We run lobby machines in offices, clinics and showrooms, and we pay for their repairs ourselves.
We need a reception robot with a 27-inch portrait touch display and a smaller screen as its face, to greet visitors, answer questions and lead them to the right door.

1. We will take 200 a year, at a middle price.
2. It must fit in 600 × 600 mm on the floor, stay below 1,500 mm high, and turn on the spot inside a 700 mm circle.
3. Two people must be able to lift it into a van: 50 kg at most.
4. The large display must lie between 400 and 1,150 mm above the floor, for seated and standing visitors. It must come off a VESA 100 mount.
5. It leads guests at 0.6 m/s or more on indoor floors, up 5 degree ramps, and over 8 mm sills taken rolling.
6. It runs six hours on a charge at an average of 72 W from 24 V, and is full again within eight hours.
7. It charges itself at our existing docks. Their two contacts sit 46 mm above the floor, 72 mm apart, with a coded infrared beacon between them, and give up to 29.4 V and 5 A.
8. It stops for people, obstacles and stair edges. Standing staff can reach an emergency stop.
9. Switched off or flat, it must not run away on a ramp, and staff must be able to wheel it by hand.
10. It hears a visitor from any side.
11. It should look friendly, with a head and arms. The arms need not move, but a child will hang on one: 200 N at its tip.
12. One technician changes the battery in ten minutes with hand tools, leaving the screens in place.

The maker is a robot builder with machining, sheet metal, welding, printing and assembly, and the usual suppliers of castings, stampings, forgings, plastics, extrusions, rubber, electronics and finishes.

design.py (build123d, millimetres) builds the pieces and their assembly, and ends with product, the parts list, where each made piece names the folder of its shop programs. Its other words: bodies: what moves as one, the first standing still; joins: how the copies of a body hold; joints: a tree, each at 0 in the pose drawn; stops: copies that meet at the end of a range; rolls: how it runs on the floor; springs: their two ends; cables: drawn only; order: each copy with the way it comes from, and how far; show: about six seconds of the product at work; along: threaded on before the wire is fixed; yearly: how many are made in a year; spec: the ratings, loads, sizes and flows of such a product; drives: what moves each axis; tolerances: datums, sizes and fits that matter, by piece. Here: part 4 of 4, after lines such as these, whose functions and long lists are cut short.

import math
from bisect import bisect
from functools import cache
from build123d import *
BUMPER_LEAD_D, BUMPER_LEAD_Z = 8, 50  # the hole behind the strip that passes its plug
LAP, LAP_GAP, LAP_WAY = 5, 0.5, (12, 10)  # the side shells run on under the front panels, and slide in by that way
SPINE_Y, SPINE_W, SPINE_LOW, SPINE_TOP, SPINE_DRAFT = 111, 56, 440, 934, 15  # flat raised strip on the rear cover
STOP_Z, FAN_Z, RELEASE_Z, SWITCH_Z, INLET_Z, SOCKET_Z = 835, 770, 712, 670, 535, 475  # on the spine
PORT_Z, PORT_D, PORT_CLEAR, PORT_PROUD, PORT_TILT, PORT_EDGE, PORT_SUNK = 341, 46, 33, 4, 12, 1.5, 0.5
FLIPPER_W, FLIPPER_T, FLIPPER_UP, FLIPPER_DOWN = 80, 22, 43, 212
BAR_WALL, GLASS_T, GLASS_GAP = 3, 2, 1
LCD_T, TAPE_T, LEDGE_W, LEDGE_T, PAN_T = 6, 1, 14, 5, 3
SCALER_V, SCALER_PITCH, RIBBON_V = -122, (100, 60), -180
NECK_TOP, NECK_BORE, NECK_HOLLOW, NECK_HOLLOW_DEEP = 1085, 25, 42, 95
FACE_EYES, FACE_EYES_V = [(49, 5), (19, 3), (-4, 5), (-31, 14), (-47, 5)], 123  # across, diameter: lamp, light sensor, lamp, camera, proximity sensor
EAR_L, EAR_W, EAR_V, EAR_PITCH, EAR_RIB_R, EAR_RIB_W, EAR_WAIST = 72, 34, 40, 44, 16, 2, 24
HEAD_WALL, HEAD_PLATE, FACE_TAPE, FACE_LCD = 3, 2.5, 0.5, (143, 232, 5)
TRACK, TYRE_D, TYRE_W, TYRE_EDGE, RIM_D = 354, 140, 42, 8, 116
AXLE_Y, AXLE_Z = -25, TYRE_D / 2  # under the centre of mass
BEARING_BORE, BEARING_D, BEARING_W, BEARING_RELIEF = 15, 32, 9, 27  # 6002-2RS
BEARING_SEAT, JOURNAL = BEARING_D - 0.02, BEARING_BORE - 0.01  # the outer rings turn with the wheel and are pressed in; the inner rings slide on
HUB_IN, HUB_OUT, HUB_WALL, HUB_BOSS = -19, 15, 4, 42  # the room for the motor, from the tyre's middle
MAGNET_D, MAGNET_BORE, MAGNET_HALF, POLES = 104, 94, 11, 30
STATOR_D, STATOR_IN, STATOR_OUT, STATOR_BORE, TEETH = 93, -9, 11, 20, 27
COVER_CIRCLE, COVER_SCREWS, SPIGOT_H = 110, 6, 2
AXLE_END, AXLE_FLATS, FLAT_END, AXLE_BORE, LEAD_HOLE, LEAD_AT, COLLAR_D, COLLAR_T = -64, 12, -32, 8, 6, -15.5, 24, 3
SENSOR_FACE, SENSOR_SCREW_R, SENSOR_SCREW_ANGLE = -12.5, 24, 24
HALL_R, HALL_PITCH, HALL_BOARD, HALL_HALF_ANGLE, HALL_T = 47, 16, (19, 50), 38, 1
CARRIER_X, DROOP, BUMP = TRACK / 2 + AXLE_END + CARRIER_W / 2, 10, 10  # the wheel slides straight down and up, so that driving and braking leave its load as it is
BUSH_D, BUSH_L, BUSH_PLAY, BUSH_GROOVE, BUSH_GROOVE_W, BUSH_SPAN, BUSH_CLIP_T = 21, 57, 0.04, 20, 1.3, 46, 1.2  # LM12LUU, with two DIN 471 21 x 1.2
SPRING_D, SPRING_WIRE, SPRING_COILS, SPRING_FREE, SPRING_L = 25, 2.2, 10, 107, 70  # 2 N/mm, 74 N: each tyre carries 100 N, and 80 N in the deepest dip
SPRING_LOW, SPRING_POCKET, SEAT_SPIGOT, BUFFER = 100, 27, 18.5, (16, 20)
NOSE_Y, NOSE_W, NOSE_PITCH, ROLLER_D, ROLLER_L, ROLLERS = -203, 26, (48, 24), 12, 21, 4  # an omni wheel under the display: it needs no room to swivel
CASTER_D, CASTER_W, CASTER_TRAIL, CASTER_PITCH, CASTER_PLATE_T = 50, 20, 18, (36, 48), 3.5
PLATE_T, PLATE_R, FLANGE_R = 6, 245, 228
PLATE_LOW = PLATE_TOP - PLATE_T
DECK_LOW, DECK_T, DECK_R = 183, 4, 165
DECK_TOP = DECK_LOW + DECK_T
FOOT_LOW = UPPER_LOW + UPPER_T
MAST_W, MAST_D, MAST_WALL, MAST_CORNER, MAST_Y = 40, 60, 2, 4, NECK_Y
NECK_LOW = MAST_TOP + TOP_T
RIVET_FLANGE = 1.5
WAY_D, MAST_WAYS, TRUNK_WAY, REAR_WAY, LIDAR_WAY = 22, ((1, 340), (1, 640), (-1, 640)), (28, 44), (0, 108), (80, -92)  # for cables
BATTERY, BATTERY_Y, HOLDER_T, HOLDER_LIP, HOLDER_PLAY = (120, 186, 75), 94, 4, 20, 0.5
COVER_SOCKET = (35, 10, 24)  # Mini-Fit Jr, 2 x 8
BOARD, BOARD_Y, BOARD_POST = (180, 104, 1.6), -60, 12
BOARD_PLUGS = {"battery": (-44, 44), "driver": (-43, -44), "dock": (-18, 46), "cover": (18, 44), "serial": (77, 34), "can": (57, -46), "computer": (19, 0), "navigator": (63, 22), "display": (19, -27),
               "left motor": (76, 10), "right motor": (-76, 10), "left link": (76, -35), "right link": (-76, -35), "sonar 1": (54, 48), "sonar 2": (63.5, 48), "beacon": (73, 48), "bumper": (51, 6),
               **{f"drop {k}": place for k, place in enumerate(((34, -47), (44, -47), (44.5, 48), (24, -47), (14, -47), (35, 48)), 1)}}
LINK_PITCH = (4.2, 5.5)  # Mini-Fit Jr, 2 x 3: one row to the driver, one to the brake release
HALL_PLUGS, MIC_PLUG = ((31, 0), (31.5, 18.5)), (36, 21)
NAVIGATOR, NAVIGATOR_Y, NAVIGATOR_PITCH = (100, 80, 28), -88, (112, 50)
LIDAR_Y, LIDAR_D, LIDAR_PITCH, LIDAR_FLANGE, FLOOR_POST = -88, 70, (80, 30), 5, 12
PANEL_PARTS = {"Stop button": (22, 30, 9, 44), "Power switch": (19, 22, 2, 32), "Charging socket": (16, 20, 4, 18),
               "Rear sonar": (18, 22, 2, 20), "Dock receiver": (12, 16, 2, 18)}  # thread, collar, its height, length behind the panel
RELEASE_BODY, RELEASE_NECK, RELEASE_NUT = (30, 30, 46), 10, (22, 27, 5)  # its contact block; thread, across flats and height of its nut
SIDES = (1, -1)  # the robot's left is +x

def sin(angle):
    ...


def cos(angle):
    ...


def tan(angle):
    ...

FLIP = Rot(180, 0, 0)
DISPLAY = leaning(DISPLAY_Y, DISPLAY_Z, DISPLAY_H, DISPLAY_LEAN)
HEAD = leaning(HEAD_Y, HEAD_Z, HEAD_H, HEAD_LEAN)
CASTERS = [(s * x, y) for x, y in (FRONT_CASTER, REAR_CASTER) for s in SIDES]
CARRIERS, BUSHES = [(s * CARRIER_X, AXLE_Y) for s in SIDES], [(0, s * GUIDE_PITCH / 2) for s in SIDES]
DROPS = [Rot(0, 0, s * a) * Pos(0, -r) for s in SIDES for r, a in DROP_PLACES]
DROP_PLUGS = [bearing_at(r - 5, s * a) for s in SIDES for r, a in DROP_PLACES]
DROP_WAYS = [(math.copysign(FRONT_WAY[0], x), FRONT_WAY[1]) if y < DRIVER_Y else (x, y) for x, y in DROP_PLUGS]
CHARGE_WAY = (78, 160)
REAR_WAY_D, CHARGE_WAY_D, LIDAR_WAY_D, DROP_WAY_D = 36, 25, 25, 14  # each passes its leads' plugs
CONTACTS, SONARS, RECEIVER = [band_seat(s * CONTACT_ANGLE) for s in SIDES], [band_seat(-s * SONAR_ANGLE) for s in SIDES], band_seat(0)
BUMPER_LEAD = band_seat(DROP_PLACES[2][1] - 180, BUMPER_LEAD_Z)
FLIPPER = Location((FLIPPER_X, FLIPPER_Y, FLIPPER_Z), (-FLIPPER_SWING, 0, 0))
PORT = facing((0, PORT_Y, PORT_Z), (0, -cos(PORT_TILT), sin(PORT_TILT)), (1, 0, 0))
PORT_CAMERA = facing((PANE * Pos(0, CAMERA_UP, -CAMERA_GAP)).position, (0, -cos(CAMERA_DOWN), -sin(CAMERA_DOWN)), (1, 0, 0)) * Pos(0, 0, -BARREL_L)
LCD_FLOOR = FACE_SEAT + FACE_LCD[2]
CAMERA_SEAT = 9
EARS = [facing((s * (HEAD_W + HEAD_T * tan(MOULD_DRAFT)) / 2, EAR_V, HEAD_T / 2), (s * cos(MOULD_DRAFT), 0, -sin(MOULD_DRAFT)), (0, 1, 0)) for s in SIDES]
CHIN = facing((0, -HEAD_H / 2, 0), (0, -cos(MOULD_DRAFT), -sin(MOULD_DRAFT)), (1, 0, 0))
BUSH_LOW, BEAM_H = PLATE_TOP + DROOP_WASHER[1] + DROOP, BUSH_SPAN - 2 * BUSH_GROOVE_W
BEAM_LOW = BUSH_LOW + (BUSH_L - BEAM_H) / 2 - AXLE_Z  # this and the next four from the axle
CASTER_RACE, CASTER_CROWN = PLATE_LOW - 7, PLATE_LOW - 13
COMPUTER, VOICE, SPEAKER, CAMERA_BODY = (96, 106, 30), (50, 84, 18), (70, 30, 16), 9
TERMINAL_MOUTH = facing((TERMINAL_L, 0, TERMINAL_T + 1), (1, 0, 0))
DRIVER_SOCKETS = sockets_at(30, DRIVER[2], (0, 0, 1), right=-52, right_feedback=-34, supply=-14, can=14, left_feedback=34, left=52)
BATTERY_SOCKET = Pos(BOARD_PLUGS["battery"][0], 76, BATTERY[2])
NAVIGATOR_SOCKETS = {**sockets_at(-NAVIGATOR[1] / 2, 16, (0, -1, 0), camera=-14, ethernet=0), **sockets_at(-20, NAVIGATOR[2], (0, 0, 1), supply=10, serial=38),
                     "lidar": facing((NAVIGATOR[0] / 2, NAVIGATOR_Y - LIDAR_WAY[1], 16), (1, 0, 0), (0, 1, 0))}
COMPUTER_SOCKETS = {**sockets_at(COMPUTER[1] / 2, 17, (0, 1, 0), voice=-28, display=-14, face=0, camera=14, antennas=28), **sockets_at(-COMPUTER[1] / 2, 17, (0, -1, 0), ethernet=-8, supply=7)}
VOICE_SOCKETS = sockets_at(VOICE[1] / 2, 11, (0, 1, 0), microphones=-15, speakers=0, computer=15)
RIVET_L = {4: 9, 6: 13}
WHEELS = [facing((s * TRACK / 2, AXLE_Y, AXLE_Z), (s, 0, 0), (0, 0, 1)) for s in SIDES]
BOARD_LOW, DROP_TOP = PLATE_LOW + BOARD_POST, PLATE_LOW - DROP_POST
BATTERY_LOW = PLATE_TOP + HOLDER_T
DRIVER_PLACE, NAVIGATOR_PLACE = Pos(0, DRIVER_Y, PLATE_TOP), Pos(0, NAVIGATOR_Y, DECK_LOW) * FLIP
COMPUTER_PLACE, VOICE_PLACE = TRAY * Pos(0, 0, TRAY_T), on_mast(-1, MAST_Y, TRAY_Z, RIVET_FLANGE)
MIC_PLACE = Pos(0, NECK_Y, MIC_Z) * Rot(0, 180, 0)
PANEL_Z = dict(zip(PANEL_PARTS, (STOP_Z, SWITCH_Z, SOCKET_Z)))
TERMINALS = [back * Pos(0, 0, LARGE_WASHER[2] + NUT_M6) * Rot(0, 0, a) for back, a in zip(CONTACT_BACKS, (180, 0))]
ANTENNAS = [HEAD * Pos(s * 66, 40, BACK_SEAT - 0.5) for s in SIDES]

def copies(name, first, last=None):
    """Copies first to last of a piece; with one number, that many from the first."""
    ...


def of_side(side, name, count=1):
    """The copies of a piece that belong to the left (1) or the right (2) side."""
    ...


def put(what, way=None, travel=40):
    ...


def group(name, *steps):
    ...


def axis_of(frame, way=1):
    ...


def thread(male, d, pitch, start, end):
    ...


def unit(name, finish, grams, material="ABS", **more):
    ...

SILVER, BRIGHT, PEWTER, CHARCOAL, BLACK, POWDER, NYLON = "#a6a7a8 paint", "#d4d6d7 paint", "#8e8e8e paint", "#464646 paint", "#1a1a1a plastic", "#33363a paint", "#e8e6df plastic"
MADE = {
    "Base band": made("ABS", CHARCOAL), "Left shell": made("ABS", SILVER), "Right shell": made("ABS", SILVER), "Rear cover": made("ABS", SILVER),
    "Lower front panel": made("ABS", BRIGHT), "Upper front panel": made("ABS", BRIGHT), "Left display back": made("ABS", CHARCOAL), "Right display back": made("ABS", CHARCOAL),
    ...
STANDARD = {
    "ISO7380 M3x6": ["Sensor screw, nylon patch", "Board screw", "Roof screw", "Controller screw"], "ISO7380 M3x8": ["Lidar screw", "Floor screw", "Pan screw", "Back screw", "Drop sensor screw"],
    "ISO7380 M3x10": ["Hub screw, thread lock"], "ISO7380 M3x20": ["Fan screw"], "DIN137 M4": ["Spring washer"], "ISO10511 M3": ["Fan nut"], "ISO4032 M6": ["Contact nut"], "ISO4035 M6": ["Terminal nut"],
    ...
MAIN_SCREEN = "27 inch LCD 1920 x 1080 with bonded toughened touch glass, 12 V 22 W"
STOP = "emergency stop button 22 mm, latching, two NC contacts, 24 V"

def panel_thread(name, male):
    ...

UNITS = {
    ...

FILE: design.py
    "Lidar": unit("2D lidar scanner 25 m, 5 V 2.5 W", "#4c4c4c plastic", 190), "Drop sensor": unit("infrared ranging drop sensor with a slanted beam of +/-3 degrees, 5 V, push-pull output that is high over floor", BLACK, 8),
    "Rear sonar": unit("ultrasonic range sensor M18, pulse output, 5 V", BLACK, 12, threads=panel_thread("Rear sonar", True)), "Sonar nut": unit("panel nut M18 x 1", BLACK, 1, threads=panel_thread("Rear sonar", False)),
    "Dock receiver": unit("infrared receiver M12 for the dock's coded beams, 5 V, open-collector output", BLACK, 4, threads=panel_thread("Dock receiver", True)),
    "Receiver nut": unit("panel nut M12 x 1", BLACK, 0.5, threads=panel_thread("Dock receiver", False)), "Cover socket": unit("Mini-Fit Jr panel socket, 16 poles, 7 A", NYLON, 9, "PA6"),
    "Port camera": unit("time-of-flight USB depth camera, 940 nm, 75 degrees wide and 100 high, 5 V 1.5 W", BLACK, 15), "Face camera": unit("2 megapixel face camera with infrared lamps, 5 V 1.5 W", "#77797c plastic", 14),
    "Display LCD": unit(MAIN_SCREEN, "#303030 paint", 2100, "aluminium"), "Display glass": unit(MAIN_SCREEN, "#7d655a plastic", 1050, "glass"),
    "LCD controller": unit("LCD and touch controller board 12 V 2 W", "green plastic", 60, "FR4"),
    "Face LCD": unit("10.1 inch LCD 1280 x 800, 12 V 3 W", "#060606 plastic", 190), "Face glass": unit("toughened cover glass 2 mm, black border, cut to size", "#1c1c1c plastic", 240, "glass"),
    "Speaker": unit("boxed speaker 70 x 30, 4 ohm 5 W", BLACK, 35), "Antenna": unit("adhesive Wi-Fi antenna", BLACK, 1), "Fan": unit("fan 40 x 10, 12 V 1 W", BLACK, 14),
    "Stop button": unit(STOP, "#e8c21a plastic", 35, threads=panel_thread("Stop button", True)), "Stop button head": unit(STOP, "#c0281e plastic", 10),
    "Stop button nut": unit("panel nut M22 x 1", BLACK, 3, threads=panel_thread("Stop button", False)),
    "Brake release": unit("key-operated cam switch 22 mm, two positions, six NC contacts, 24 V 10 A", BLACK, 70, threads=[thread(True, 22, 1, (0, 0, 0), (0, 0, RELEASE_NECK))]),
    "Release nut": unit("panel nut M22 x 1", BLACK, 3, threads=panel_thread("Stop button", False)),
    "Power switch": unit("latching push switch 19 mm, 24 V 5 A", "steel", 22, "stainless steel 304", threads=panel_thread("Power switch", True)),
    "Switch nut": unit("panel nut M19 x 1", "steel", 4, "steel", threads=panel_thread("Power switch", False)),
    "Charging socket": unit("GX16 charging socket, 2 poles, 7 A", "steel", 12, "zinc", threads=panel_thread("Charging socket", True)),
    "Socket nut": unit("panel nut M16 x 1", "steel", 3, "steel", threads=panel_thread("Charging socket", False)),
    **{name: unit(f"rubber grommet for a {d} mm hole in {t} mm", "black rubber", round(d / 10), "rubber") for name, d, t in (
        ("Grommet", WAY_D, MAST_WALL), ("Dock grommet", CHARGE_WAY_D, PLATE_T), ("Sensor grommet", DROP_WAY_D, PLATE_T),
        ("Lidar grommet", LIDAR_WAY_D, DECK_T), ("Lower deck grommet", REAR_WAY_D, DECK_T))},
    "Axle grommet": unit("rubber cable bush for an 8 mm hole", "black rubber", 0.3, "rubber"), "Lead sleeve": unit("silicone sleeving 6 x 0.3, cut to length", NYLON, 0.1, "silicone"),
    "Ring terminal": unit("crimp ring terminal M6 for 1.5 mm2, tinned", "nickel", 1, "copper"),
    "Contact washer": unit("large washer ISO 7093 M6", "zinc steel", 2.8, "steel"), "Fan guard": unit("wire finger guard for a 40 mm fan", "chrome", 4, "steel"),
    **{f"Rivet nut M{d}": unit(f"blind rivet nut M{d}", "zinc steel", d / 2, "steel", threads=[thread(False, d, p, (0, 0, RIVET_FLANGE), (0, 0, -RIVET_L[d]))]) for d, p in ((4, 0.7), (6, 1))},
}

pieces = {**{name: {"folder": name.lower().replace(" ", "_"), **how} for name, how in MADE.items()}, **{name: {"bought": size} for size, names in STANDARD.items() for name in names}, **UNITS}

ABOVE, BENEATH, AHEAD, BEHIND, LEFT, RIGHT = (0, 0, 1), (0, 0, -1), (0, -1, 0), (0, 1, 0), (1, 0, 0), (-1, 0, 0)
bodies, joints, joins, stops, springs, drives, wheel_steps, shell_steps = {"chassis": ["Base plate-1"]}, [], [], [], [], [], [], []

for n, (side, s) in enumerate((("left", 1), ("right", -1)), 1):
    one = lambda name: f"{name}-{n}"
    out, inward = (s, 0, 0), (-s, 0, 0)
    inner, outer, bushes = of_side(n, "Bearing inner ring", 2), of_side(n, "Bearing outer ring", 2), of_side(n, "Guide bush", 2)
    bodies[f"{side} carrier"] = [*map(one, ("Wheel carrier", "Axle clamp", "Wheel axle", "Stator key", "Wheel stator", "Stator winding", "Hall board", "Encoder head", "Circlip", "Lead sleeve", "Axle grommet")),
                                 *bushes, *of_side(n, "Bush circlip", 4), *inner, *of_side(n, "Clamp screw, thread lock", 4), *of_side(n, "Sensor screw, nylon patch", 4)]
    bodies[f"{side} wheel"] = [*map(one, ("Hub shell", "Hub cover", "Wheel rotor", "Encoder ring", "Tyre")), *outer, *of_side(n, "Hub screw, thread lock", COVER_SCREWS)]
    # the floor sets the suspension: it rises over a sill and drops into a dip
    joints += [{"name": f"{side} suspension", "type": "slide", "on": "chassis", "moves": f"{side} carrier", "at": [s * CARRIER_X, AXLE_Y, BUSH_LOW + BUSH_L / 2], "axis": [0, 0, 1], "range": [-DROOP, BUMP], "holds_by": "load"},
               {"name": f"{side} wheel", "type": "hinge", "on": f"{side} carrier", "moves": f"{side} wheel", "at": [s * TRACK / 2, AXLE_Y, AXLE_Z], "axis": [1, 0, 0]}]
    stops += [{"joint": f"{side} suspension", "at": BUMP, "between": [one("Wheel carrier"), one("Rubber buffer")]},
              {"joint": f"{side} suspension", "at": -DROOP, "between": [bushes[0], of_side(n, "Droop washer", 2)[0]]}]
    springs.append({"copy": one("Suspension spring"), "from": [f"{side} carrier", [s * CARRIER_X, AXLE_Y, SPRING_LOW]], "to": ["chassis", [s * CARRIER_X, AXLE_Y, SPRING_LOW + SPRING_L]]})
    drives.append({"joint": f"{side} wheel", "by": [one("Wheel stator"), one("Wheel rotor")], "rated": 4, "peak": 10, "speed": 600, "brake": False})
    # the stator is keyed and set in retaining compound
    joins += [[one("Wheel stator"), one("Wheel axle"), "glue"], [one("Stator key"), one("Wheel axle"), "press"], [one("Wheel rotor"), one("Hub shell"), "glue"], [one("Tyre"), one("Hub shell"), "glue"],
              [one("Encoder ring"), one("Hub cover"), "glue"], [outer[0], one("Hub shell"), "press"], [outer[1], one("Hub cover"), "press"], [one("Wheel axle"), one("Axle clamp"), "clamp"],
              [one("Lead sleeve"), one("Wheel axle"), "press"], [one("Axle grommet"), one("Wheel axle"), "press"]]
    wheel_steps += [
        group(f"{side} corner",
              put(one("Wheel carrier")), put(bushes, ABOVE, 60), {"put": of_side(n, "Bush circlip", 4), "in_place": "opened"},
              group(f"{side} motor",
                    put(one("Wheel axle")), put([one("Stator key"), one("Lead sleeve")], ABOVE, 10), put([one("Wheel stator"), one("Stator winding")], out, 45),
                    put([one("Hall board"), one("Encoder head")], inward, 60), put(of_side(n, "Sensor screw, nylon patch", 4), inward, 10),
                    group(f"{side} hub", put(one("Hub shell")), put([inner[0], outer[0]], inward, 50), put(one("Wheel rotor"), inward, 35), put(one("Tyre"), out, 55)),
                    put(f"@{side} hub", out, 55),
                    group(f"{side} hub cover", put(one("Hub cover")), put([inner[1], outer[1]], out, 15), put(one("Encoder ring"), out, 10)),
                    put(f"@{side} hub cover", inward, 55), {"put": [one("Circlip")], "in_place": "opened"}, put(of_side(n, "Hub screw, thread lock", COVER_SCREWS), inward, 12), put(one("Axle grommet"), inward, 10)),
              put(f"@{side} motor", BENEATH, 150), put(one("Axle clamp"), BENEATH, 80), put(of_side(n, "Clamp screw, thread lock", 4), BENEATH, 20)),
        put(f"@{side} corner", ABOVE, 190), put(one("Suspension spring"), ABOVE, 40)]
    shell, flipper, skirt_lugs = f"{side.capitalize()} shell-1", f"{side.capitalize()} flipper-1", of_side(n, "Skirt lug", 2)
    joins += [[lug, shell, "glue"] for lug in (*skirt_lugs, one("Waist lug"), one("Shoulder lug"))] + [[one("Flipper tenon"), flipper, "glue"]]
    shell_steps += [
        group(f"{side} shell", put(shell), put(skirt_lugs, BENEATH, 40), put(of_side(n, "Lug insert", 2), BENEATH, 12), put([one("Waist lug"), one("Shoulder lug")], inward, 80)),
        {"put": [f"@{side} shell"], "path": [[s * LAP_WAY[0], LAP_WAY[1], 0], [s * 260, 0, 0]]}, put(of_side(n, "Lug screw", 2), BENEATH, 20), put(of_side(n, "Shell screw", 2), BEHIND, 14),
        group(f"{side} flipper", put(flipper), put(one("Flipper tenon"), inward, 25)), put(f"@{side} flipper", out, 75), put(one("Flipper screw"), BEHIND, 14)]

for n, (x, y) in enumerate(CASTERS, 1):
    bodies[f"caster fork {n}"], bodies[f"caster wheel {n}"] = [f"Caster fork-{n}"], [f"Caster wheel-{n}"]
    joints += [{"name": f"caster swivel {n}", "type": "hinge", "on": "chassis", "moves": f"caster fork {n}", "at": [x, y, CASTER_RACE], "axis": [0, 0, 1]},
               {"name": f"caster wheel {n}", "type": "hinge", "on": f"caster fork {n}", "moves": f"caster wheel {n}", "at": [x, y + CASTER_TRAIL, CASTER_D / 2], "axis": [1, 0, 0]}]

bodies["nose wheel"] = ["Nose wheel-1"]
joints.append({"name": "nose wheel", "type": "hinge", "on": "chassis", "moves": "nose wheel", "at": [0, NOSE_Y, CASTER_D / 2], "axis": [1, 0, 0]})


def joined(names, other, how):
    return [[name, other, how] for name in names]


LUGS_WITH_INSERTS = [*copies("Skirt lug", 4), "Left front lug-1", "Right front lug-1"]
# Welds are MIG fillets; lugs and tenons are bonded with methacrylate on a jig.
joins += [
    *joined(["Mast foot-1", "Mast top-1", *copies("Mast gusset", 4), *copies("Cross bar", 4), *copies("Shoulder tube", 2)], "Mast tube-1", "weld"), *joined(copies("Mast gusset", 4), "Mast foot-1", "weld"),
    *joined(copies("Rivet nut M4", 6) + copies("Rivet nut M6", 4), "Mast tube-1", "crimp"), *joined(copies("Grommet", 3), "Mast tube-1", "snap"),
    *joined(["Dock grommet-1", *copies("Sensor grommet", 6)], "Base plate-1", "snap"),
    *joined(["Lidar grommet-1", "Lower deck grommet-1"], "Lidar deck-1", "snap"), ["Cover socket-1", "Column deck-1", "snap"], ["Gate nut-1", "Battery gate-1", "press"],
    *joined(copies("Board standoff", 6), "Base plate-1", "press"), *joined(copies("Floor standoff", 4), "Lidar deck-1", "press"), *joined(copies("Tray nut", 4), "Computer tray-1", "press"),
    *joined(copies("Mount nut", 4) + copies("Back nut", 10) + copies("Controller standoff", 4), "Display pan-1", "press"),
    *([insert, lug, "press"] for insert, lug in zip(copies("Lug insert", 6), LUGS_WITH_INSERTS)),
    *joined(copies("Panel insert", 1, 2), "Lower panel lug-1", "press"), *joined(copies("Panel insert", 3, 4), "Upper panel lug-1", "press"),
    *joined(LUGS_WITH_INSERTS[4:], "Lower front panel-1", "glue"), *joined(["Lower panel lug-1", "Upper panel lug-1", "Port ring-1", "Display cowl-1"], "Upper front panel-1", "glue"),
    *joined(["Cover lug-1", *copies("Cover boss", 2)], "Rear cover-1", "glue"), *joined(["Port window-1", "Port ring-1"], "Port tape-1", "glue"), ["Battery pad-1", "Battery gate-1", "glue"], ["Bumper strip-1", "Base band-1", "glue"],
    *joined(["Display LCD-1", *copies("Long frame bar", 2), *copies("Short frame bar", 2)], "Display tape-1", "glue"),
    *joined(["Face LCD-1", "Face glass-1", "Head frame-1"], "Face tape-1", "glue"), *joined(copies("Ear grille", 2) + copies("Speaker", 2), "Head frame-1", "glue"),
    *joined(copies("Antenna", 2), "Head back-1", "glue"), ["Microphone gasket-1", "Microphone board-1", "glue"]]

DISPLAY_BACK, DISPLAY_FRONT, HEAD_BACK, HEAD_FRONT = axis_of(DISPLAY), axis_of(DISPLAY, -1), axis_of(HEAD), axis_of(HEAD, -1)

order = [
    put("Base plate-1"), put(copies("Board standoff", 6), BENEATH, 15), put(["Dock grommet-1", *copies("Sensor grommet", 6)], ABOVE, 10),
    *(put([f"Caster {part}-{n}" for part in ("plate", "fork", "wheel")], BENEATH) for n in range(1, 5)), put(["Nose fork-1", "Nose wheel-1"], BENEATH), put(copies("Caster screw, thread lock", 20), BENEATH, 70),
    put(copies("Deck post", 4) + copies("Guide shaft", 4), ABOVE), put(copies("Post screw", 4) + copies("Guide screw, thread lock", 4), BENEATH, 20), put(copies("Droop washer", 4), ABOVE, 120),
    put(copies("Drop sensor post", 12), BENEATH, 10), put(copies("Drop sensor", 6), BENEATH, 20), put(copies("Drop sensor screw", 12), BENEATH, 10),
    *wheel_steps,
    put("Base band-1", ABOVE, 170), put(copies("Spring washer", 6), ABOVE, 5), put(copies("Band screw", 6), ABOVE, 10), {"put": ["Bumper strip-1"], "in_place": "wound"},
    *(step for n, seat in enumerate(CONTACTS, 1) for step in (put(f"Charging contact-{n}", axis_of(seat), 20),
                                                             *(put(f"{part}-{n}", axis_of(seat, -1), 15) for part in ("Contact washer", "Contact nut", "Ring terminal", "Terminal nut")))),
    *(step for n, seat in enumerate(SONARS, 1) for step in (put(f"Rear sonar-{n}", axis_of(seat), 25), put(f"Sonar nut-{n}", axis_of(seat, -1), 20))),
    put("Dock receiver-1", axis_of(RECEIVER), 25), put("Receiver nut-1", axis_of(RECEIVER, -1), 20),
    put("Battery tray-1", ABOVE, 130), put("Battery strap-1", ABOVE, 130), put(copies("Strap screw", 4), ABOVE, 15),
    put(["Chassis board-1", "Servo driver-1"], ABOVE, 130), put(copies("Spring washer", 7, 10), ABOVE, 5), put(copies("Board screw", 6) + copies("Driver screw", 4), ABOVE, 10),
    group("lidar deck", put("Lidar deck-1"), put(copies("Floor standoff", 4), BENEATH, 15), put(["Lidar grommet-1", "Lower deck grommet-1"], ABOVE, 10), put("Navigation computer-1", BENEATH), put(copies("Navigator screw", 4), BENEATH, 10),
          put("Lidar-1", ABOVE), put(copies("Lidar screw", 4), ABOVE, 10), put("Slot wall-1", ABOVE), put(copies("Wall screw", 3), ABOVE, 10), put(copies("Slot post", 4), ABOVE), put(copies("Mast screw", 4), BENEATH, 25),
          put(copies("Spring seat", 2), BENEATH), put(copies("Seat screw", 2), ABOVE, 20), put(copies("Rubber buffer", 2), BENEATH, 15)),
    put("@lidar deck", ABOVE, 90), put(copies("Post screw", 5, 8) + copies("Guide screw, thread lock", 5, 8), ABOVE, 20), put("Slot floor-1", ABOVE), put(copies("Floor screw", 4), ABOVE, 10),
    group("column deck", put("Column deck-1"), put("Cover socket-1", ABOVE, 20), put("Slot roof-1", BENEATH), put(copies("Roof screw", 4), BENEATH, 10)), put("@column deck", ABOVE),

    group("mast", put("Mast tube-1"), put("Mast foot-1", BENEATH), *(put(f"Mast gusset-{n}", way) for n, way in enumerate((LEFT, BEHIND, RIGHT, AHEAD), 1)), put("Shoulder tube-1", LEFT), put("Shoulder tube-2", RIGHT), put("Mast top-1", ABOVE),
          put(copies("Cross bar", 1, 2), AHEAD), put(copies("Cross bar", 3, 4), BEHIND),
          put(copies("Rivet nut M4", 4) + copies("Rivet nut M6", 2) + copies("Grommet", 2), LEFT, 20), put(copies("Rivet nut M4", 5, 6) + copies("Rivet nut M6", 3, 4) + ["Grommet-3"], RIGHT, 20)),
    put("@mast", ABOVE), put(copies("Mast screw", 5, 8), ABOVE, 25),
    group("tray", put("Computer tray-1"), put(copies("Tray nut", 4), RIGHT, 10)), put("@tray", LEFT), put(copies("Tray screw", 4), LEFT, 12), put("Android computer-1", LEFT), put(copies("Computer screw", 4), LEFT, 10),
    put("Voice module-1", RIGHT), put(copies("Tray screw", 5, 6), RIGHT, 12),
    put("Neck post-1", ABOVE), put(copies("Neck screw", 4), ABOVE, 15),
    group("microphones", put("Microphone board-1"), put("Microphone gasket-1", ABOVE, 10)),
    group("shoulder cap", put("Shoulder cap-1"), put("@microphones", BENEATH, 60), put(copies("Microphone screw", 3), BENEATH, 10)),
    put(copies("Cap spacer", 4), ABOVE, 150), put("@shoulder cap", ABOVE, 160), put(copies("Cap screw", 4), BENEATH, 115),
    group("lower front", put("Lower front panel-1"), put(LUGS_WITH_INSERTS[4:], BENEATH), put(copies("Lug insert", 5, 6), BENEATH, 12)), put("@lower front", AHEAD, 160), put(copies("Lug screw", 5, 6), BENEATH, 20),
    group("upper front", put("Upper front panel-1"), put(["Lower panel lug-1", "Upper panel lug-1"], BEHIND, 60), put(copies("Panel insert", 4), BEHIND, 12),
          put(["Port ring-1", "Display cowl-1"], AHEAD), put("Port tape-1", axis_of(PORT), 10), put("Port window-1", axis_of(PORT), 10),
          put("Port camera-1", axis_of(PORT_CAMERA, -1), 30), put(copies("Port screw", 2), axis_of(PORT_CAMERA, -1), 10)),
    put("@upper front", AHEAD, 160), put(copies("Panel screw", 4), BEHIND, 12),
    group("display", put("Display pan-1"), put(copies("Mount nut", 4) + copies("Back nut", 10) + copies("Controller standoff", 4), DISPLAY_FRONT, 12),
          put(copies("Long frame bar", 2), DISPLAY_FRONT, 20), put(copies("Short frame bar", 2), DISPLAY_FRONT, 20), put(copies("Pan screw", 12), DISPLAY_BACK, 10),
          put("Display tape-1", DISPLAY_FRONT, 15), put(["Display LCD-1", "Display glass-1"], DISPLAY_FRONT, 15),
          put("LCD controller-1", DISPLAY_BACK, 20), put(copies("Controller screw", 4), DISPLAY_BACK, 10),
          put(["Left display bracket-1", "Right display bracket-1"], DISPLAY_BACK, 20), put(copies("Mount screw", 4), DISPLAY_BACK, 10)),
    put("@display", AHEAD, 270), put(copies("Bracket screw", 2), LEFT, 20), put(copies("Bracket screw", 3, 4), RIGHT, 20),
    *({"put": [f"{side} display back-1"], "path": [[2.5 * v for v in DISPLAY_BACK], [s * 200, 0, 0]]} for side, s in zip(("Left", "Right"), SIDES)),     *({"put": copies("Back screw", *edge) + copies("Back screw", *ends), "path": [[12 * v for v in DISPLAY_BACK], [s * 200, 0, 0]]} for s, edge, ends in ((1, (4, 6), (9, 10)), (-1, (1, 3), (7, 8)))),
    put("Head carrier-1", ABOVE), put(copies("Neck screw", 5, 8), ABOVE, 15),
    group("head", put("Head frame-1"), put("Face LCD-1", HEAD_FRONT, 15), put("Face tape-1", HEAD_FRONT, 10), put("Face glass-1", HEAD_FRONT, 10), put("Face camera-1", HEAD_BACK, 65), put(copies("Camera screw", 2), HEAD_BACK, 10),
          *(put(f"Ear grille-{n}", axis_of(HEAD * ear), 10) for n, ear in enumerate(EARS, 1)), put(copies("Speaker", 2), HEAD_BACK, 55),
          {"put": ["Chin vent-1"], "path": [[8 * v for v in axis_of(HEAD * CHIN, -1)], [50 * v for v in HEAD_BACK]]}, put(copies("Chin screw", 2), axis_of(HEAD * CHIN), 12)),
    {"put": ["@head"], "path": [[0, -30, 12], [0, -20, 300]]}, put(copies("Carrier screw", 4), HEAD_BACK, 16),
    group("head back", put("Head back-1"), put(copies("Antenna", 2), HEAD_FRONT, 10)), put("@head back", HEAD_BACK, 80), put(copies("Head screw", 4), HEAD_BACK, 12),
    *shell_steps,
    put("Battery-1", BEHIND, 270), group("gate", put("Battery gate-1"), put(["Gate nut-1", "Battery pad-1"], AHEAD, 10)), {"put": ["@gate"], "path": [[0, 1, 5], [0, 80, 0]]}, put(copies("Gate screw", 2), ABOVE, 10),
    group("rear cover", put("Rear cover-1"), put(["Cover lug-1", *copies("Cover boss", 2)], AHEAD),
          put(["Stop button-1", "Stop button head-1"], BEHIND, 50), put(["Power switch-1", "Charging socket-1"], BEHIND), put(["Stop button nut-1", "Switch nut-1", "Socket nut-1"], AHEAD, 50),
          put("Brake release-1", AHEAD), put("Release nut-1", BEHIND, 15), put("Fan-1", AHEAD), put(copies("Fan screw", 4), BEHIND, 25), put("Fan guard-1", AHEAD, 10), put(copies("Fan nut", 4), AHEAD, 10)),
    put("@rear cover", BEHIND, 220), put(["Cover screw-1", *copies("Shell screw", 5, 6)], BEHIND, 65),
]

# ---------------------------------------------------------------- cables
BEND = 3.4  # radius, in diameters
RED, GREY, BLUE, YELLOW = "#b0281e plastic", "#8a8d90 plastic", "#2f5fae plastic", "#e8c21a plastic"


def at(frame, x=0, y=0, z=0):
    return (frame * Pos(x, y, z)).position


def leave(socket, straight, x=0):
    """A cable's first two corners: its plug, and a straight length out of it."""
    return [at(socket, x), at(socket, x, 0, straight)]


def enter(socket, straight, x=0):
    return leave(socket, straight, x)[::-1]


def off_board(plug, height, x=0, y=0):
    """From a plug on the chassis board, up to that height."""
    return leave(Pos(0, BOARD_Y + y) * Pos(*BOARD_PLUGS[plug], BOARD_LOW + BOARD[2]), height - BOARD_LOW - BOARD[2], x)


def cable(d, *corners, finish="black rubber", rides=("chassis", 0)):
    """A cable along its corners, each of them rounded; rides: the body that carries the first so many of them."""
    corners = [Vector(p) for p in corners]
    ways = [(b - a).normalized() for a, b in zip(corners, corners[1:])]
    through = [(0, corners[0], ways[0])]
    for k, (before, after) in enumerate(zip(ways, ways[1:]), 1):
        leg = BEND * d * tan(before.get_angle(after) / 2)
        through += [(k, corners[k] - before * leg, before), (k, corners[k] + after * leg, after)]
    through.append((len(ways), corners[-1], ways[-1]))
    return {"d": d, "finish": finish, "through": [[rides[0] if k < rides[1] else "chassis", [round(v, 2) for v in p], [round(v, 4) for v in way]] for k, p, way in through]}


COVER_INLET = Pos(*REAR_WAY, FOOT_LOW + 10 - COVER_SOCKET[2])


def motor_leads(side, s, wheel):
    """From the stator through the axle, and in a slack arch: three phases to the brake relay and on to the driver and the brake release, and seven 30 AWG PTFE cores to the driver.
    The cores are threaded with their crimped contacts, and the plugs' housings go on afterwards."""
    pitch, socket = 1.9, DRIVER_PLACE * DRIVER_SOCKETS[side]

    def through_axle(start, r, across, up):
        y, x, z = across * pitch / 2, up * pitch / 2, LEAD_AT - up * pitch / 2
        return [at(wheel, *p) for p in (*start, (r, y, z), (x, y, z), (x, y, AXLE_END - 14 + x), (36, y, AXLE_END - 14 + x))]

    for k, (a, way, finish) in enumerate(((82, (16.5, 1, 1), "#d8b21c plastic"), (70, (16.5, 1, -1), "#2e8b46 plastic"), (58, (18, -1, 1), BLUE)), -1):
        inside = through_axle([(34.5 * cos(a), 34.5 * sin(a), STATOR_IN - 2), (26 * cos(a), 26 * sin(a), LEAD_AT)], *way)
        yield cable(1.6, *inside, inside[-1] + Vector(0, 0, 34 + 2 * k), *off_board(f"{side} motor", 140 + 2 * k, 4 * k)[::-1], finish=finish, rides=(f"{side} carrier", len(inside)))
        yield cable(1.6, *off_board(f"{side} link", 130 + 2 * k, LINK_PITCH[0] * k, -LINK_PITCH[1] / 2), *enter(socket, 28 + 2 * k, 3 * k), finish=finish)
    yield cable(4, *off_board(f"{side} link", 158, 0, LINK_PITCH[1] / 2), (s * 72, -20, 158), (s * 72, 92, 158), (s * 11, REAR_WAY[1], 160), at(COVER_INLET, s * 11))
    inside = through_axle([(HALL_PLUGS[0][0], 0, SENSOR_FACE - HALL_T - 1.1)], 15, -1, -1)
    yield cable(2.1, *inside, inside[-1] + Vector(-s * 14, 0, 42), (s * 62, -56, 148), *enter(DRIVER_PLACE * DRIVER_SOCKETS[f"{side}_feedback"], 38), finish=GREY, rides=(f"{side} carrier", len(inside)))
    level = SENSOR_FACE - HALL_T - 1
    encoder = [at(wheel, x, -y, level) for x, y in (HALL_PLUGS[1], (HALL_PLUGS[1][0] - 6, 26), (-22, 26), (-28, 16))]
    yield cable(1.2, *encoder, finish=GREY, rides=(f"{side} carrier", len(encoder)))


def up_the_back(d, x, y, lane, *end, finish="black rubber"):
    """From the cover's one plug up between mast and rear cover, with a loop that lets the cover come 220 back before it is unplugged."""
    return cable(d, *leave(Pos(*REAR_WAY, FOOT_LOW), 26, x), (50 + x, y, 310), (x - 48, y, 350), (lane, y, 400), *end, finish=finish)


def past_battery(plug, x, z, *end, pole=0, finish=GREY):
    """From a plug at the board's rear edge, back along a side of the battery."""
    return cable(2.5, *off_board(plug, z, pole), (x, -8, z), *end, finish=finish)


def to_the_band(plug, dx, dy, z, low, *end, **more):
    """Past the battery, down through the base plate to the height low, and on to the band."""
    x, y = CHARGE_WAY[0] + dx, CHARGE_WAY[1] + dy
    return past_battery(plug, 92, z, (72, 40, z), (72, 120, z), (x, y, z), (x, y, low), *end, **more)


def down_to_drop(k, z):
    way, plug = DROP_WAYS[k - 1], DROP_PLUGS[k - 1]
    return [(*way, z), *([(*way, PLATE_LOW - 7), (*plug, DROP_TOP + 6)] if way != plug else []), (*plug, DROP_TOP)]


def into_head(d, start, y, z, x, *end, finish="black rubber"):
    """From a unit on the mast through the upper grommet, up mast and neck, and forward into the head."""
    y, z = MAST_Y + y, MAST_WAYS[1][1] + z
    return cable(d, *start, (start[-1].X, y, z), (x, y, z), (x, y, NECK_TOP + 22), *end, finish=finish)


def into_display(*start, x, finish):
    """Between the brackets, through the cowl and down the pan to the controller."""
    inside = at(DISPLAY, -x, -33, 28)
    return cable(5, *start, (x, -48, inside.Z), inside, at(DISPLAY, -x, SCALER_V + 35, 28), finish=finish)


def on_spine(name, depth):
    """The underside of a panel part's terminals."""
    return Vector(0, SPINE_Y - depth, PANEL_Z[name] - PANEL_PARTS[name][0] / 2 + 1.5)


computer, navigator, voice, driver = ({name: place * socket for name, socket in sockets.items()} for place, sockets in (
    (COMPUTER_PLACE, COMPUTER_SOCKETS), (NAVIGATOR_PLACE, NAVIGATOR_SOCKETS), (VOICE_PLACE, VOICE_SOCKETS), (DRIVER_PLACE, DRIVER_SOCKETS)))
LOW_WAY, HIGH_WAY, BESIDE_MAST, HEAD_WAY = MAST_WAYS[0][1], MAST_WAYS[1][1], at(computer["supply"]).X, -70
BUMPER_WAY = DROPS[2] * Pos(0, 2.5)  # beside a drop sensor's lead
RELEASE_LOW, RELEASE_TOP = RELEASE_Z - RELEASE_BODY[1] / 2, RELEASE_Z + RELEASE_BODY[1] / 2
STOP_END, SWITCH_END, SOCKET_END = on_spine("Stop button", 36), on_spine("Power switch", 25), on_spine("Charging socket", 14)

# Rails, all from the chassis board:
#   24 V (21 to 29.4), 25 A fuse   from the battery; the dock contacts or the charging socket charge it at 5 A through a diode each and an 8 A fuse: 6.3 h with the screens off
#   24 V drive, 30 A relay         to the servo driver, which is precharged through 22 ohm; 8.5 A rated, 21 A for seconds
#   24 V switched, 5 A fuse        through the power switch to the converters, the stop loop and the relays' coils
#   12 V computer, 3 A             Android computer, which feeds voice module, amplifier, face LCD and face camera: 2.5 A at full volume
#   12 V display, 3 A              LCD controller and the 27 inch LCD, 2 A; the microcontroller turns these two rails off on the dock
#   12 V navigation, 3 A           navigation computer (lidar, depth camera) and fan, 1.1 A; turned off too when the battery is low
#   5 V, 1 A, and 3.3 V            drop sensors, sonars and dock receiver; microcontroller and CAN
# No two of the board's two-pole plugs are alike: battery XT60 male, driver XT60 female, dock JST VH, computer Micro-Fit, display Mini-Fit Jr, navigation JST XH, bumper JST PH
# Drives and inputs:
#   each hub motor       a channel of the servo driver, by three 18 AWG PTFE leads (10 A peak) through a brake relay. At rest, this parts the motor from the driver and shorts its phases:
#                        stopped, switched off or flat, the robot creeps at about 0.06 m/s on 5 degrees; it has no holding brake
#   brake release        four of its contacts make those shorts, by three 18 AWG cores from each relay; the other two lie in series with the stop button's.
#                        With its key turned the wheels run free, with or without power, and the drives stay cut
#   Halls and encoder    the same channel's feedback input, 5 V, by the grey lead to the Hall board and from there to the encoder head
#   servo driver         CAN from the chassis board, which takes its orders from the navigation computer by the serial lead; it starts at 0.5 m/s2
#   stop button          one NC contact opens the driver's quick-stop input and tells the microcontroller: the driver brakes in 0.4 s. The other cuts the coils of all three relays,
#                        which a capacitor holds in for 0.5 to 1.3 s; the microcontroller then checks that the drive rail falls
#   drop sensors         six inputs of the chassis board, a three-core lead each; sonars and dock receiver likewise. Dividers bring their 5 V down to 3 V, and a broken lead reads as a drop.
#                        The board measures the dock's voltage, and so knows that the contacts have met
#   bumper strip         an analogue input of the chassis board, by a two-core lead: pressed or broken, it stops the drives
#   lidar, port camera   USB of the navigation computer; Ethernet links it to the Android computer
#   microphones          I2S inputs of the voice module, by a supply lead and a signal lead; speakers on its amplifier
#   rear cover           stop button, brake release, power switch, charging socket and fan share one plug in the column deck; a ten-core lead and the relays' two go from there to the chassis board
#   display pan          grounded by the LCD controller's plated holes on its clinched standoffs
# A lead of several cores is drawn as one line, without its plug and its ties
cables = [
    *(cable(3.5, *off_board("battery", 169, x), *enter(Pos(0, BATTERY_Y, BATTERY_LOW) * BATTERY_SOCKET, 19, x), finish=finish) for x, finish in ((-3.6, "black rubber"), (3.6, RED))),
    *(cable(3.5, *off_board("driver", 128, x), *enter(driver["supply"], 26, 0.7 * x), finish=finish) for x, finish in ((-3.6, "black rubber"), (3.6, RED))),
    cable(3, *off_board("can", 122), *enter(driver["can"], 20), finish=GREY),
    *(lead for side, s, wheel in zip(("left", "right"), SIDES, WHEELS) for lead in motor_leads(side, s, wheel)),
    *(cable(2.5, *off_board(f"drop {k}", z), *((x, y, z) for x, y in way), *down_to_drop(k, z), finish=GREY) for k, z, way in (
        (1, 110, [(78, -120)]), (2, 115, [(56, -114), (100, -108), (155, -108)]), (4, 110, [(5, -115), (-78, -115)]), (5, 115, [(-10, -113), (-155, -110)]))),
    *(past_battery(f"drop {k}", s * 66, z, (s * 66, 176, z), *down_to_drop(k, z)) for k, s, z in ((3, 1, 114), (6, -1, 98))),
    cable(2.5, *off_board("bumper", 98), (56, -34, 98), (68, -18, 98), (68, 186, 98), *(at(BUMPER_WAY, z=z) for z in (98, BUMPER_LEAD_Z)), at(BUMPER_LEAD), finish=GREY),
    *(to_the_band("dock", -3, 3 * s, z, low, (-s * 60, 210, low), *enter(terminal * TERMINAL_MOUTH, 10), pole=-2 * s, finish=finish) for s, terminal, z, low, finish in zip(SIDES, TERMINALS, (122, 118), (52, 46), (RED, "black rubber"))),
    *(to_the_band(plug, 3, dy, z, low, *enter(seat * Pos(0, 0, -PANEL_PARTS[name][3]) * FLIP, 14)) for plug, name, seat, dy, z, low in (
        ("sonar 1", "Rear sonar", SONARS[0], 5, 110, 48), ("beacon", "Dock receiver", RECEIVER, -5, 102, 42), ("sonar 2", "Rear sonar", SONARS[1], 0, 106, 38))),
    cable(8, *off_board("cover", 165), (BOARD_PLUGS["cover"][0], 55, 165), (*REAR_WAY, 165), at(COVER_INLET)),
    cable(3.5, *off_board("navigator", 116), (35, -72, 116), *enter(navigator["supply"], 39), finish=RED),
    cable(3, *off_board("serial", 125), *enter(navigator["serial"], 30), finish=GREY),
    cable(2.5, *leave(navigator["lidar"], LIDAR_WAY[0] - NAVIGATOR[0] / 2), (*LIDAR_WAY, DECK_TOP + 6), (LIDAR_D / 2 - 1, LIDAR_WAY[1], DECK_TOP + 6)),
    cable(3.5, *leave(navigator["camera"], 30), (-8, MAST_Y, 167), (-8, MAST_Y, LOW_WAY + 4), (56, MAST_Y, LOW_WAY + 4), (56, -45, PORT_Z + 8), *enter(PORT_CAMERA * Pos(0, 0, -CAMERA_BODY) * FLIP, 27)),
    cable(5, at(navigator["ethernet"]), (0, MAST_Y - 3, 167), (0, MAST_Y - 3, LOW_WAY - 2), (BESIDE_MAST, MAST_Y - 3, LOW_WAY - 2), *enter(computer["ethernet"], 45), finish=BLUE),
    cable(4.5, *off_board("computer", 132), (2, -34, 142), (1, -10, 158), (1, MAST_Y + 3.5, 158), (1, MAST_Y + 3.5, LOW_WAY - 2), (BESIDE_MAST, MAST_Y + 3.5, LOW_WAY - 2), *enter(computer["supply"], 45), finish=RED),
    into_display(*off_board("display", 142), (16, -50, 142), (8, -26, 158), (8, -4, 160), (4, 33, 160), (4, 33, 400), (0, MAST_Y + 3, 460), (0, MAST_Y + 3, HIGH_WAY - 3), (-42, MAST_Y + 3, HIGH_WAY - 3), (-42, -30, HIGH_WAY), (-8, -40, 655), x=-8, finish=RED),
    into_display(*leave(computer["display"], 70), (8, -38, 668), x=8, finish="black rubber"),
    cable(1, *(at(DISPLAY, 0, v, z) for v, z in ((SCALER_V - 34, 26), (RIBBON_V, 26), (RIBBON_V, GLASS_T + LCD_T))), finish="#e4e4e0 plastic"),
    cable(4, *leave(computer["voice"], 25), (BESIDE_MAST, -24, 598), (at(voice["computer"]).X, -24, 598), *enter(voice["computer"], 30)),
    up_the_back(4, -7.5, 60, -20, (-20, 72, SWITCH_END.Z - 60), SWITCH_END - Vector(0, 0, 24), SWITCH_END),
    up_the_back(4.5, -2.5, 66, -12, SOCKET_END - Vector(0, 0, 24), SOCKET_END, finish=RED),
    up_the_back(6, -13.5, 84, -13, (-13, 84, RELEASE_LOW - 60), (-10, 76, RELEASE_LOW)),
    up_the_back(4, 2.5, 72, 18, (18, 72, RELEASE_LOW - 60), (10, 72, RELEASE_LOW - 24), (10, 72, RELEASE_LOW), finish=YELLOW),
    cable(4, (0, STOP_END.Y, RELEASE_TOP), STOP_END, finish=YELLOW),
    up_the_back(2.5, 7, 77, 24, (24, 77, FAN_Z - 42), (14, SPINE_Y - 9, FAN_Z - 32), (14, SPINE_Y - 9, FAN_Z - 20)),
    into_head(4, leave(computer["face"], 50), -3, 1, 2, at(HEAD, -2, HEAD_WAY, 40), at(HEAD, -2, HEAD_WAY + 8, LCD_FLOOR)),
    into_head(3, leave(computer["camera"], 50), 3, 1, 2.5, at(HEAD, -6, HEAD_WAY, 28), at(HEAD, 0, FACE_EYES_V, 28), at(HEAD, 0, FACE_EYES_V, CAMERA_SEAT + 6)),
    *(into_head(1.4, leave(computer["antennas"], 25, 2 * s), s, 5.5, 5.6, at(HEAD, 6 * s, HEAD_WAY, 51), at(antenna, 0, -45, -6), at(antenna, 0, -26), finish=GREY) for s, antenna in zip(SIDES, ANTENNAS)),
    *(into_head(2.5, leave(voice["speakers"], 60, 2 * s), 2 * s - 1, 3.5, -4, at(HEAD, 12 * s, HEAD_WAY, 22), at(HEAD, 20 * s, EAR_V, 22), at(HEAD * ear, 0, 0, -HEAD_WALL - SPEAKER[2])) for s, ear in zip(SIDES, EARS)),
    *(cable(2, *leave(voice["microphones"], 20, 1.5 * s), (-28 + 1.5 * s, 70, 572), (-28 + 1.5 * s, 70, NECK_LOW + 14), *enter(MIC_PLACE * Pos(*MIC_PLUG, BOARD[2]), 24, -1.5 * s), finish=finish)
      for s, finish in zip(SIDES, (RED, GREY))),
]

product = {
    "name": "Reception robot with a 27 inch display",
    "yearly": 200,
    "pieces": pieces, "bodies": bodies, "joins": joins, "joints": joints, "stops": stops, "springs": springs, "drives": drives, "cables": cables, "order": order,
    "rolls": {"along": list(AHEAD), "wheels": [["left wheel", "Tyre-1"], ["right wheel", "Tyre-2"], *([f"caster wheel {n}", f"Caster wheel-{n}"] for n in range(1, 5)), ["nose wheel", "Nose wheel-1"]]},
    "show": [{"light": True, "seconds": 0.5}, {"move": {"roll": 600}, "seconds": 2.5}, {"move": {"left suspension": BUMP}, "seconds": 0.4}, {"move": {"left suspension": 0, "right suspension": BUMP}, "seconds": 0.4},
             {"move": {"right suspension": 0}, "seconds": 0.4}, {"move": {"roll": 0}, "seconds": 2}],
    "tolerances": {
        "Hub shell": {"features": [{"at": [BEARING_SEAT / 2, 0, HUB_OUT + BEARING_W / 2], "size": "JS6"}, {"at": [MAGNET_D / 2, 0, 0], "size": "H8"}]},
        "Hub cover": {"features": [{"at": [BEARING_SEAT / 2, 0, HUB_IN - BEARING_W / 2], "size": "JS6"}]},
        "Wheel axle": {"features": [{"at": [0, JOURNAL / 2, z], "size": "JS6"} for z in (HUB_IN - BEARING_W / 2, HUB_OUT + BEARING_W / 2)]},
        "Wheel carrier": {"features": [{"at": [BUSH_D / 2, y, BEAM_LOW + BEAM_H / 2], "size": "H7"} for _, y in BUSHES]}},
    "spec": {"grams": 40000,
             "volts": 24, "watts": 72, "run_hours": 6, "mates": [["Display pan-1", "VESA 100"]],
             "loads": [{"on": "Left flipper-1", "newtons": 200, "way": list(BENEATH), "at": [round(v) for v in at(FLIPPER, z=12 - FLIPPER_DOWN)]}]},  # a child hangs on a flipper
}
